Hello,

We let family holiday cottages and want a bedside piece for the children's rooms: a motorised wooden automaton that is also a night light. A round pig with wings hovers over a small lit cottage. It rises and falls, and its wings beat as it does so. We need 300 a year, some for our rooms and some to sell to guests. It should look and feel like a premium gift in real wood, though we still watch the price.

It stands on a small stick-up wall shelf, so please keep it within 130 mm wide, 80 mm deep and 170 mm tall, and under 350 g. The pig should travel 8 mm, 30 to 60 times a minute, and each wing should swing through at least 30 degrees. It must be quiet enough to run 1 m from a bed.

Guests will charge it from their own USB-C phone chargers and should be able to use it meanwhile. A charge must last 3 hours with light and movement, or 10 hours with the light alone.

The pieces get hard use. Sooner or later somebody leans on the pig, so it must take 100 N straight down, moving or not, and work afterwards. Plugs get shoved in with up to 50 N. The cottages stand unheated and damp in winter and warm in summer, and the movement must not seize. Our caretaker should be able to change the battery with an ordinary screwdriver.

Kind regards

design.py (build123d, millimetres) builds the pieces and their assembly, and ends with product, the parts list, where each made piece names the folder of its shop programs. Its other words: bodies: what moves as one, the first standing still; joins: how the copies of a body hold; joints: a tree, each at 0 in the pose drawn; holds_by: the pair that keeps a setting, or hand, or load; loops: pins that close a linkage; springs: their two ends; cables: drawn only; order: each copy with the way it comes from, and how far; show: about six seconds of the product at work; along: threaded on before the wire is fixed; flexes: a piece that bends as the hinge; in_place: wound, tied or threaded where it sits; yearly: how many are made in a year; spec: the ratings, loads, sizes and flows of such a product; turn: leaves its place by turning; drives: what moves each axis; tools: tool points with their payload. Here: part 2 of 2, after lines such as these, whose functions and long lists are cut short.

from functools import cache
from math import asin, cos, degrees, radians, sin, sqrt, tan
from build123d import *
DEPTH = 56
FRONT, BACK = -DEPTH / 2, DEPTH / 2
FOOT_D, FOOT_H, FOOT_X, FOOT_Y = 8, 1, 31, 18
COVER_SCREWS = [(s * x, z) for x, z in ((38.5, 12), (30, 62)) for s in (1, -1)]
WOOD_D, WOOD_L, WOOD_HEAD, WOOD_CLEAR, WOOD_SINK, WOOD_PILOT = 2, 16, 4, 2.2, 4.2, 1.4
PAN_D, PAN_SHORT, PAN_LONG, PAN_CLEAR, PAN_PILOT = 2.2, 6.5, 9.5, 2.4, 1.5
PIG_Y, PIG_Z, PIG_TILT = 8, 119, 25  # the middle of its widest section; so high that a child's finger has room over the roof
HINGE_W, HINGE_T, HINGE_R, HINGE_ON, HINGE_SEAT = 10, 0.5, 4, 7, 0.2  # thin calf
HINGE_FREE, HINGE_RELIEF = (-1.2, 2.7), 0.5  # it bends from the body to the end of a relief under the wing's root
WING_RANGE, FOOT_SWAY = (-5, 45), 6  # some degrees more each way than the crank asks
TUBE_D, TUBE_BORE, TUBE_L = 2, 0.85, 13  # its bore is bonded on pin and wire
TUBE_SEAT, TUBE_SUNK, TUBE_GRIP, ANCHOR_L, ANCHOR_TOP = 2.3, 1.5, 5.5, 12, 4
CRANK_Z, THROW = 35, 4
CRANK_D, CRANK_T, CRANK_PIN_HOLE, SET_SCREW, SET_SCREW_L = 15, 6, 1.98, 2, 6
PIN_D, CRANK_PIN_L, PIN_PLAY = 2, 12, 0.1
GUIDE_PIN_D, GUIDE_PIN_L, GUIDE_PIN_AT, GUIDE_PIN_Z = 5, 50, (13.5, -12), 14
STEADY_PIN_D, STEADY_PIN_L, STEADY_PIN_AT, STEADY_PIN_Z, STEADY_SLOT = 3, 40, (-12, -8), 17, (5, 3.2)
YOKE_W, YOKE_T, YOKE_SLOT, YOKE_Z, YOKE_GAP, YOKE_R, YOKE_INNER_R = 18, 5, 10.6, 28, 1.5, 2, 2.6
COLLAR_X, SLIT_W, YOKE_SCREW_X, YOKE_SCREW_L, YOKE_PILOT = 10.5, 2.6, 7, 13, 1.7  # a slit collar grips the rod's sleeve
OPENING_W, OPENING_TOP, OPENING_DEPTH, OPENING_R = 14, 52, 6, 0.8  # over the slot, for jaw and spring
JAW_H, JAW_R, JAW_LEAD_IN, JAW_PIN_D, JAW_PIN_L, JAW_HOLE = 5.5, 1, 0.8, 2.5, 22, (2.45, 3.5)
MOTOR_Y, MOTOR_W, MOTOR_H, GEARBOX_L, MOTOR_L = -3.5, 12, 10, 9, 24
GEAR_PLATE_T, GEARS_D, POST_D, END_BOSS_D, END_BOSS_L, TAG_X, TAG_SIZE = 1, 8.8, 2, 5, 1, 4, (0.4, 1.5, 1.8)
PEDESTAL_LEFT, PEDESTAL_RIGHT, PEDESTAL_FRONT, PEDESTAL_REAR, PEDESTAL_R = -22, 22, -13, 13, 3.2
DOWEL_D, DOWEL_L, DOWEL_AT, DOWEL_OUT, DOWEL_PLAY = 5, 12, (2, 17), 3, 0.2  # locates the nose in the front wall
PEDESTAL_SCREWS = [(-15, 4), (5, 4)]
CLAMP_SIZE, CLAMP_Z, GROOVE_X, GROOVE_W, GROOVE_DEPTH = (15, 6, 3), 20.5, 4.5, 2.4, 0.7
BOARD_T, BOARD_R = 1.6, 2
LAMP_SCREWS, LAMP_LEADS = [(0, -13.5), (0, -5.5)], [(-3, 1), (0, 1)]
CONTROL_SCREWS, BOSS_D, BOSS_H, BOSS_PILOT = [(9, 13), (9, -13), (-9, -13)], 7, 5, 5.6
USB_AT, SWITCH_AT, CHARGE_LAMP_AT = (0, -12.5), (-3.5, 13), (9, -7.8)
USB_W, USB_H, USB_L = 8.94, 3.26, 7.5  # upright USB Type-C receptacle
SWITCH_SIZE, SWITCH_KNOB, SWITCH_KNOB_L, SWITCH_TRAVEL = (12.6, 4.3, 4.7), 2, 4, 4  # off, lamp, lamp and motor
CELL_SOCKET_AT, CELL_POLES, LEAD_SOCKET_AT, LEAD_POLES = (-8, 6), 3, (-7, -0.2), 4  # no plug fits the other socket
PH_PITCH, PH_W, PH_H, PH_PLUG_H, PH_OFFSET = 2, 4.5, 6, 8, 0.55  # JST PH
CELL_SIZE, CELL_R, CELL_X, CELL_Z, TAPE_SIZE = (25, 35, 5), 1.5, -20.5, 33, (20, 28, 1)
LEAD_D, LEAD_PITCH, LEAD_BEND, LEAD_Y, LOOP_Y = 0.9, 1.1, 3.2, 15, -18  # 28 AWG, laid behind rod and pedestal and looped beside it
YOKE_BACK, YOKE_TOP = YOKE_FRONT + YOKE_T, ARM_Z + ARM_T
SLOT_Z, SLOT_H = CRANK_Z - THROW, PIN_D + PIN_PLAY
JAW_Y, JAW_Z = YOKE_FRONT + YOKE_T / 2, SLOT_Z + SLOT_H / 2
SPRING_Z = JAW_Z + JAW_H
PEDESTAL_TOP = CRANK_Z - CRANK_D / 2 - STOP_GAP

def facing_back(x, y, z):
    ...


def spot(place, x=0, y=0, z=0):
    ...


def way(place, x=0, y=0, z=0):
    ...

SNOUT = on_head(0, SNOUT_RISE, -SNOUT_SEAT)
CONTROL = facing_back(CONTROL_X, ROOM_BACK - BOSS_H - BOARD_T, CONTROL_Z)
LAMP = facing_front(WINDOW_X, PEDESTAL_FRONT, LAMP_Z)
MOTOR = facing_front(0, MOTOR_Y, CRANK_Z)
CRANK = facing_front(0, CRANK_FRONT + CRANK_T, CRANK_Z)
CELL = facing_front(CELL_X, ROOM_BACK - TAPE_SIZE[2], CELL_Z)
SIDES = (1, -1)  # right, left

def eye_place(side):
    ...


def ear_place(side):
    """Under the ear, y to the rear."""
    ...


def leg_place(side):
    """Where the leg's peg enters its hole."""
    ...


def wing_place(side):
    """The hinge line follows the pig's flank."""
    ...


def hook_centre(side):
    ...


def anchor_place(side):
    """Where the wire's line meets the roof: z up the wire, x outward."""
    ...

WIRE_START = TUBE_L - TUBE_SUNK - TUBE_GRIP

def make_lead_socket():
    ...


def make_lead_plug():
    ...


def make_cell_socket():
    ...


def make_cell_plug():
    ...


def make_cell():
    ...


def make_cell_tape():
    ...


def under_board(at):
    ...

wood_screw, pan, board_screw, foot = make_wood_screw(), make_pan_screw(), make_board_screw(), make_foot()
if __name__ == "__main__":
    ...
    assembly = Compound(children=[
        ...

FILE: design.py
        under_board(CELL_SOCKET_AT) * make_cell_socket(),  # Cell socket-1
        under_board(CELL_SOCKET_AT) * make_cell_plug(),  # Cell plug-1
        under_board(LEAD_SOCKET_AT) * make_lead_socket(),  # Lead socket-1
        under_board(LEAD_SOCKET_AT) * make_lead_plug(),  # Lead plug-1
        *[under_board(at) * board_screw for at in CONTROL_SCREWS],  # Board screw
        CELL * make_cell_tape(),  # Cell tape-1
        CELL * make_cell(),  # Cell-1
        *[facing_back(x, BACK, z) * wood_screw for x, z in COVER_SCREWS],  # Wood screw
        *[Location((x, y, FOOT_H), (180, 0, 0)) * wood_screw for x, y in PEDESTAL_SCREWS],  # Wood screw
    ])


def made(name, material, finish, **more):
    return {name: {"folder": name.lower().replace(" ", "_"), "material": material, "finish": finish, **more}}


def bought(name, sold_as, material=None, finish=None, grams=None, **more):
    given = {"bought": sold_as, "material": material, "finish": finish, "grams": grams, **more}
    return {name: {key: value for key, value in given.items() if value is not None}}


def lead(colour, *points):
    return {"d": LEAD_D, "finish": f"{colour} plastic", "through": [["frame", list(at), list(course)] for at, course in points]}


def pole(at, k, poles):
    """Where core k enters its plug."""
    return spot(under_board(at), (k - (poles - 1) / 2) * PH_PITCH, 0, PH_PLUG_H)


def cell_lead(k, colour):
    """From the cell's top edge, over the motor and behind the rod."""
    start, end = spot(CELL, (1 - k) * PH_PITCH, CELL_SIZE[1] / 2, CELL_SIZE[2] / 2), pole(CELL_SOCKET_AT, k, CELL_POLES)
    high, loop = start.Z + 2 * LEAD_BEND + LEAD_PITCH * k, end.Y - 2 * LEAD_BEND
    return lead(colour, (start, UPWARD), ((start.X + 2 * LEAD_BEND, start.Y, high), RIGHTWARD), ((0, LEAD_Y, high), RIGHTWARD),
                ((end.X, loop, end.Z + 2 * LEAD_BEND), DOWNWARD), (end, REARWARD))


def in_groove(side, k):
    """The x of core k under the clamp, whose right groove takes the motor's pair."""
    return side * GROOVE_X + (0.5 - k) * LEAD_PITCH


def from_the_clamp(x, lane):
    """Down through the clamp, round the pedestal's corner, and in a long loop beside it, which lets the cover lie on the bench."""
    y, reach, end = PEDESTAL_REAR + LEAD_D / 2, CLAMP_SIZE[1] / 2, pole(LEAD_SOCKET_AT, LEAD_POLES - 1 - lane, LEAD_POLES)
    low = CLAMP_Z - reach - LEAD_BEND - LEAD_PITCH * lane
    radius = (end.Z - low) / 2
    return [((x, y, CLAMP_Z + reach), DOWNWARD), ((x, y, CLAMP_Z - reach), DOWNWARD), ((x + LEAD_BEND + LEAD_PITCH * lane, y + LEAD_PITCH, low), RIGHTWARD),
            ((PEDESTAL_RIGHT - LEAD_BEND, y + LEAD_PITCH, low), RIGHTWARD), ((end.X, PEDESTAL_REAR - 2 * LEAD_BEND, low), FORWARD),
            ((end.X, LOOP_Y + radius, low), FORWARD), ((end.X, LOOP_Y, low + radius), UPWARD), ((end.X, LOOP_Y + radius, end.Z), REARWARD), (end, REARWARD)]


def motor_lead(k, colour):
    """From a solder tag and under the motor."""
    start, x = spot(MOTOR, SIDES[k] * TAG_X, -TAG_SIZE[1] / 2, -MOTOR_L - TAG_SIZE[2] / 2), in_groove(1, k)
    return lead(colour, (start, DOWNWARD), ((start.X, start.Y, CRANK_Z - MOTOR_H / 2 + LEAD_PITCH), DOWNWARD),
                (((start.X + x) / 2, (start.Y + PEDESTAL_REAR) / 2, PEDESTAL_TOP + LEAD_D / 2), (k, -1, 0)), *from_the_clamp(x, k))


def lamp_lead(k, colour):
    """From the back of the lamp board and over the pedestal's shoulder."""
    start = spot(LAMP, *LAMP_LEADS[k])
    y, high = PEDESTAL_REAR + LEAD_D, start.Z + 1.2 * LEAD_PITCH * (1 - k)
    return lead(colour, (start, REARWARD), ((start.X, y - LEAD_BEND, high), REARWARD), ((start.X + LEAD_BEND, y, high), RIGHTWARD),
                *from_the_clamp(in_groove(-1, k), 2 + k))


def copies(piece, first, last):
    return [f"{piece}-{k}" for k in range(first, last + 1)]


def pair(piece):
    return copies(piece, 1, 2)


def wing(name):
    return f"{name.capitalize()} wing-1"


def put(what, comes_from, travel):
    return {"put": what, "from": list(comes_from), "travel": travel}


def foot_hinge(name, on, moves, side, k, about):
    """The sleeve bends both ways between the ends of pin and wire."""
    place = anchor_place(side)
    return {"name": name, "type": "hinge", "on": on, "moves": moves, "at": list(spot(place, z=(ANCHOR_TOP + WIRE_START) / 2)),
            "axis": list(way(place, *about)), "range": [-FOOT_SWAY, FOOT_SWAY], "flexes": f"Foot sleeve-{k}"}


FROM_FRONT, FROM_BEHIND, FROM_ABOVE, FROM_BELOW = (0, -1, 0), (0, 1, 0), (0, 0, 1), (0, 0, -1)
FORWARD, REARWARD, UPWARD, DOWNWARD, RIGHTWARD = FROM_FRONT, FROM_BEHIND, FROM_ABOVE, FROM_BELOW, (1, 0, 0)
N20 = "N20 gear motor 3 to 6 V, metal spur gears 298:1; at 3.7 V 45 rpm unloaded, 0.14 N m and 0.4 A stalled"
SLIDE_SWITCH = "slide switch SS-23D07, two poles and three positions, 0.5 A, upright, for boards"
PAIRS = list(zip(("right", "left"), SIDES, (1, 2)))

product = {
    "name": "Flying pig on a lit cottage",
    "yearly": 300,
    "pieces": {
        **made("Cottage", "beech", "beech"),
        **made("Rear cover", "beech", "beech"),
        **made("Roof band", "mahogany", "mahogany"),
        **made("Window frame", "mahogany", "mahogany"),
        **made("Diffuser", "acrylic", "#ffe9a6 translucent opal plastic"),
        **made("Door", "beech", "beech"),
        **made("Door knob", "walnut", "walnut"),
        **made("Pig body", "beech", "beech"),
        **made("Snout", "mahogany", "mahogany"),
        **made("Ear", "leather", "#3a2b28 leather"),
        **made("Leg", "maple", "maple"),
        **made("Right wing", "beech", "beech"),
        **made("Left wing", "beech", "beech"),
        **made("Wing hinge", "leather", "#3a2b28 leather"),
        **made("Link peg", "rosewood", "rosewood"),
        **made("Link wire", "stainless steel 304", "stainless steel"),
        **made("Anchor pin", "stainless steel 304", "stainless steel"),
        **made("Push rod", "beech", "beech"),
        **made("Yoke", "acetal (POM)", "white plastic"),
        **made("Slot jaw", "acetal (POM)", "white plastic"),
        **made("Jaw spring", "spring steel", "steel"),
        **made("Rod sleeve", "brass C360", "brass"),
        **made("Crank", "brass C360", "brass"),
        **made("Pedestal", "beech", "beech"),
        **made("Motor pad", "rubber NR", "black rubber"),
        **made("Motor shim", "acetate", "white plastic"),
        **made("Motor bracket", "PA12", "white plastic"),
        **made("Cable clamp", "PA12", "white plastic"),
        **made("Control board", "FR4", "green plastic"),  # green solder mask
        **made("Lamp board", "FR4", "white plastic"),  # white solder mask
        **bought("Eye", "black glass bead eye 2.6 on a stem", "glass", "black plastic", 0.03),  # glossy black glass
        **bought("Foot sleeve", f"clear soft PVC tube {TUBE_BORE} x {TUBE_D}, cut to {TUBE_L}", "PVC", "clear", 0.04, flexible=True),
        **bought("Gearmotor", N20, "steel", "steel", 9),
        **bought("Gearmotor shaft", N20, "steel", "steel", 0.8),
        **bought("Cell", "lithium-polymer cell 502535, 3.7 V 400 mAh, with protection circuit (cuts off at 3.0 V) and thermistor", "aluminium", "aluminium", 8.5),  # a foil pouch
        **bought("Cell tape", "double-sided foam tape 20 x 28 x 1", "foam", "white foam", 0.1),
        **bought("USB socket", f"USB-C receptacle, upright, {USB_L} high, GT-USB-7051 footprint, 5 V 3 A", "stainless steel", "stainless steel", 0.7),
        **bought("Switch", SLIDE_SWITCH, "steel", "steel", 0.5),
        **bought("Switch knob", SLIDE_SWITCH, "PA6", "black plastic", 0.05),
        **bought("Cell socket", "JST B3B-PH-K socket, 2 A", "PA6", "white plastic", 0.2),
        **bought("Cell plug", "JST PHR-3 plug, 2 A", "PA6", "white plastic", 0.15),
        **bought("Lead socket", "JST B4B-PH-K socket, 2 A", "PA6", "white plastic", 0.25),
        **bought("Lead plug", "JST PHR-4 plug, 2 A", "PA6", "white plastic", 0.2),
        **bought("Crank pin", f"hardened dowel pin ISO 8734 {PIN_D} m6 x {CRANK_PIN_L}", "bearing steel 100Cr6", "steel", 0.3),
        **bought("Guide pin", f"ISO2338 {GUIDE_PIN_D}x{GUIDE_PIN_L}"),
        **bought("Steady pin", f"ISO2338 {STEADY_PIN_D}x{STEADY_PIN_L}"),
        **bought("Jaw pin", f"ISO2338 {JAW_PIN_D}x{JAW_PIN_L}"),
        **bought("Locating pin", f"ISO2338 {DOWEL_D}x{DOWEL_L}"),
        **bought("Yoke screw", f"TAPPING {PAN_D}x{YOKE_SCREW_L}"),
        **bought("Set screw", f"ISO4026 M{SET_SCREW}x{SET_SCREW_L}"),
        **bought("Wood screw", f"WOOD {WOOD_D}x{WOOD_L}"),
        **bought("Pan screw", f"TAPPING {PAN_D}x{PAN_LONG}"),
        **bought("Board screw", f"TAPPING {PAN_D}x{PAN_SHORT}"),
        **bought("Foot", f"FOOT {FOOT_D}x{FOOT_H}"),
    },
    "bodies": {
        "frame": ["Cottage-1"],
        "crank": ["Gearmotor shaft-1", "Crank-1", "Crank pin-1", "Set screw-1"],
        # the jaw stays shut in running, and so counts as part of the yoke; only a hand's weight slides it
        "pig": ["Push rod-1", "Rod sleeve-1", "Yoke-1", "Yoke screw-1", "Slot jaw-1", "Jaw pin-1", "Jaw spring-1",
                "Pig body-1", "Snout-1", *pair("Eye"), *pair("Ear"), *pair("Leg"), *pair("Wing hinge")],
        **{f"{name} wing": [wing(name), f"Link peg-{k}"] for name, side, k in PAIRS},
        **{f"{name} sleeve": [f"Foot sleeve-{k}"] for name, side, k in PAIRS},
        **{f"{name} wire": [f"Link wire-{k}"] for name, side, k in PAIRS},
        "switch knob": ["Switch knob-1"],
    },
    "joins": [
        *[[f"{name}-1", "Cottage-1", "glue"] for name in ("Roof band", "Window frame", "Diffuser", "Door")],
        ["Door knob-1", "Door-1", "glue"],
        *[[copy, "Cottage-1", "glue"] for copy in (*pair("Anchor pin"), *copies("Foot", 1, 4))],
        *[[copy, "Pedestal-1", "glue"] for copy in ("Guide pin-1", "Steady pin-1", "Locating pin-1")],
        ["Rod sleeve-1", "Push rod-1", "glue"],
        ["Rod sleeve-1", "Yoke-1", "clamp"],  # a twist of the pig slips here before it harms the rod
        ["Jaw pin-1", "Slot jaw-1", "press"],
        ["Crank pin-1", "Crank-1", "press"],
        ["Set screw-1", "Crank-1", "glue"],  # thread-locking compound
        *[[copy, "Pig body-1", "glue"] for copy in ("Push rod-1", "Snout-1", *pair("Eye"), *pair("Ear"), *pair("Leg"), *pair("Wing hinge"))],
        *[[f"{piece}-{k}", wing(name), "glue"] for name, side, k in PAIRS for piece in ("Wing hinge", "Link peg")],
        *[[f"Foot sleeve-{k}", f"{piece}-{k}", "glue"] for k in (1, 2) for piece in ("Anchor pin", "Link wire")],  # cyanoacrylate on the roughened ends
        *[["Motor pad-1", copy, "glue"] for copy in ("Pedestal-1", "Motor shim-1")],
        *[[copy, "Control board-1", "solder"] for copy in ("USB socket-1", "Switch-1", "Cell socket-1", "Lead socket-1")],
        # the plugs hold by their contacts and a friction lock
        *[[f"{name} plug-1", f"{name} socket-1", "press"] for name in ("Cell", "Lead")],
        ["Cell tape-1", "Rear cover-1", "glue"],  # tape and feet are self-adhesive
        ["Cell-1", "Cell tape-1", "glue"],
    ],
    "joints": [
        {"name": "crank", "type": "hinge", "on": "frame", "moves": "crank", "at": list(CRANK.position), "axis": [0, 1, 0]},
        {"name": "lift", "type": "slide", "on": "frame", "moves": "pig", "at": [*GUIDE_PIN_AT, (YOKE_Z + YOKE_TOP) / 2], "axis": [0, 0, 1], "range": [0, 2 * THROW]},
        # the leather bends over all its free length, not about a line
        *[{"name": f"{name} wing", "type": "hinge", "on": "pig", "moves": f"{name} wing", "at": list(spot(wing_place(side), x=sum(HINGE_FREE) / 2, z=HINGE_SEAT - HINGE_T / 2)),
           "axis": list(way(wing_place(side), y=1)), "range": list(WING_RANGE), "flexes": f"Wing hinge-{k}"} for name, side, k in PAIRS],
        *[foot_hinge(f"{name} foot fore and aft", "frame", f"{name} sleeve", side, k, (1, 0, 0)) for name, side, k in PAIRS],
        *[foot_hinge(f"{name} foot sideways", f"{name} sleeve", f"{name} wire", side, k, (0, 1, 0)) for name, side, k in PAIRS],
        {"name": "switch", "type": "slide", "on": "frame", "moves": "switch knob", "at": list(spot(CONTROL, *SWITCH_AT, BOARD_T + SWITCH_SIZE[2])),
         "axis": [1, 0, 0], "range": [0, SWITCH_TRAVEL], "holds_by": ["Switch knob-1", "Switch-1"]},
    ],
    "springs": [{"copy": "Jaw spring-1", "from": ["pig", [0, JAW_Y, SPRING_Z]], "to": ["pig", [0, JAW_Y, OPENING_TOP]]}],
    "loops": [
        {"between": ["pig", "crank"], "type": "slot", "at": [0, JAW_Y, SLOT_Z], "axis": [0, 1, 0], "along": [1, 0, 0]},
        *[{"between": [f"{name} wire", f"{name} wing"], "type": "ball", "at": list(hook_centre(side)), "axis": [0, 1, 0]} for name, side, k in PAIRS],
    ],
    "drives": [{"joint": "crank", "by": ["Gearmotor-1", "Gearmotor shaft-1"], "rated": 0.03, "peak": 0.04, "speed": 240, "brake": False}],
    "tools": [{"on": "Pig body-1", "at": [0, PIG_Y, PIG_Z], "payload_kg": 0}],  # it carries nothing but the pig
    # VBUS: 5 V, 0.3 A from the USB-C socket: 0.19 A to the TP4056 charger, which watches the cell's thermistor, the rest to VSYS.
    # Each of the socket's two CC contacts goes to ground through its own 5.1 kohm resistor, which asks the charger for power.
    # VBAT: 3.7 V from the 400 mAh cell, by three 28 AWG cores (plus, minus, thermistor) and a 0.5 A resettable fuse.
    # VSYS: 0.1 A; 4.2 V from VBUS through a diode, or VBAT through a P-channel FET, which VBUS shuts off.
    # So the charger feeds the cell alone: its charge ends, and a flat cell recovers, with the switch in any position.
    # The slide switch is the stop: off, lamp, or lamp and motor. Both leave the board by one four-pole plug.
    # Motor: 0.065 A by poles 3 and 4. Its transistor starts it softly and limits it to 0.15 A,
    # which is the drive's peak: a finger under the pig stalls it at about 10 N.
    # Lamp: two warm white LEDs, 0.03 A, by poles 1 and 2. There is no brake, encoder or sensor.
    # The leads are drawn round; the clamp flattens them by 0.2
    "cables": [
        *[cell_lead(k, colour) for k, colour in enumerate(("red", "black", "white"))],
        *[motor_lead(k, colour) for k, colour in enumerate(("red", "black"))],
        *[lamp_lead(k, colour) for k, colour in enumerate(("yellow", "black"))],
    ],
    "order": [
        {"put": ["Cottage-1"]},
        put(["Diffuser-1"], FROM_FRONT, 10),
        put(["Window frame-1", "Door-1", "Roof band-1"], FROM_FRONT, 10),
        put(["Door knob-1"], FROM_FRONT, 10),
        *[put([f"Anchor pin-{k}"], way(anchor_place(side), z=1), 25) for name, side, k in PAIRS],
        {"group": "drive", "steps": [
            {"put": ["Pedestal-1"]},
            put(["Locating pin-1"], FROM_FRONT, 15),
            put(["Guide pin-1"], FROM_ABOVE, 20),
            put(["Motor pad-1"], FROM_ABOVE, 10),
            put(["Motor shim-1"], FROM_ABOVE, 10),
            put(["Gearmotor-1", "Gearmotor shaft-1"], FROM_ABOVE, 15),
            put(["Motor bracket-1"], FROM_ABOVE, 20),
            put(pair("Pan screw"), FROM_ABOVE, 25),
            {"group": "crank", "steps": [{"put": ["Crank-1"]}, put(["Crank pin-1"], FROM_FRONT, 10)]},
            put(["@crank"], FROM_FRONT, 15),
            put(["Set screw-1"], FROM_ABOVE, 10),
            {"group": "yoke", "steps": [{"put": ["Yoke-1"]}, put(["Slot jaw-1"], FROM_FRONT, 10), put(["Jaw spring-1"], FROM_FRONT, 10), put(["Jaw pin-1"], FROM_ABOVE, 25)]},
            # the yoke goes down its pin onto the bracket, and swings back over the crank pin, which stands at the bottom
            {**put(["@yoke"], FROM_ABOVE, 45), "turn": {"at": [*GUIDE_PIN_AT, YOKE_Z], "axis": list(UPWARD), "angle": 25}},
            put(["Steady pin-1"], FROM_ABOVE, 45),
            put(["Lamp board-1"], FROM_FRONT, 15),
            put(copies("Pan screw", 3, 4), FROM_FRONT, 20),
            put(["Cable clamp-1"], FROM_BEHIND, 15),
            put(["Pan screw-5"], FROM_BEHIND, 20)]},
        put(["@drive"], FROM_BEHIND, DEPTH),
        put(copies("Wood screw", 5, 6), FROM_BELOW, 20),
        {"group": "pig", "steps": [
            {"put": ["Pig body-1"]},
            {"group": "rod", "steps": [{"put": ["Push rod-1"]}, put(["Rod sleeve-1"], FROM_BELOW, 20)]},
            put(["@rod"], FROM_BELOW, 20),
            put(["Snout-1"], way(SNOUT, z=1), 10),
            *[put([f"{piece}-{k}"], way(place(side), z=1), 15) for name, side, k in PAIRS for piece, place in (("Eye", eye_place), ("Ear", ear_place), ("Leg", leg_place))],
            *[step for name, side, k in PAIRS for step in (
                {"group": f"{name} wing", "steps": [{"put": [wing(name)]}, put([f"Wing hinge-{k}", f"Link peg-{k}"], way(wing_place(side), z=-1), 10)]},
                put([f"@{name} wing"], way(wing_place(side), x=1), 15))]]},
        put(["@pig"], FROM_ABOVE, 45),
        put(["Yoke screw-1"], FROM_BEHIND, 40),
        {"group": "cover", "steps": [
            {"put": ["Rear cover-1"]},
            {"group": "control", "steps": [
                {"put": ["Control board-1"]},
                put(["USB socket-1"], FROM_BEHIND, 10),
                put(["Switch-1", "Switch knob-1"], FROM_BEHIND, 10),
                put(["Cell socket-1", "Lead socket-1"], FROM_FRONT, 10)]},
            put(["@control"], FROM_FRONT, 15),
            put(copies("Board screw", 1, 3), FROM_FRONT, 15),
            put(["Cell tape-1"], FROM_FRONT, 15),
            put(["Cell-1"], FROM_FRONT, 15),
            # the cover lies inside up behind the cottage, where the leads' loop reaches it
            put(["Cell plug-1", "Lead plug-1"], FROM_FRONT, 10)]},
        put(["@cover"], FROM_BEHIND, 25),
        put(copies("Wood screw", 1, 4), FROM_BEHIND, 20),
        put(copies("Foot", 1, 4), FROM_BELOW, 5),
        *[put([f"Foot sleeve-{k}"], way(anchor_place(side), z=1), 10) for name, side, k in PAIRS],
        # the hook stays as bent: it is turned through its peg, then the stem slides into the sleeve until the wings match, and is bonded there
        {"put": pair("Link wire"), "in_place": "threaded"},
    ],
    "show": [{"move": {"switch": SWITCH_TRAVEL / 2}, "seconds": 0.2}, {"light": True, "seconds": 0.4},
             {"move": {"switch": SWITCH_TRAVEL}, "seconds": 0.2}, {"move": {"crank": 1440}, "seconds": 6, "steady": True}],
    "spec": {"size": [115, None, 163], "grams": 250, "volts": 3.7, "watts": 0.35, "run_hours": 3,
             "work": [{"drive": "crank", "by": "motor", "out": "lift", "travel": 2 * THROW, "newtons": 1.5, "rated": 30}],
             "loads": [{"on": "Pig body-1", "newtons": 100, "way": list(DOWNWARD), "at": [0, 0, PIG_Z]},  # a hand leans on the pig
                       {"on": "USB socket-1", "newtons": 50, "way": list(FORWARD), "at": list(spot(CONTROL, *USB_AT, BOARD_T + USB_L))}]},  # a plug is forced in
}
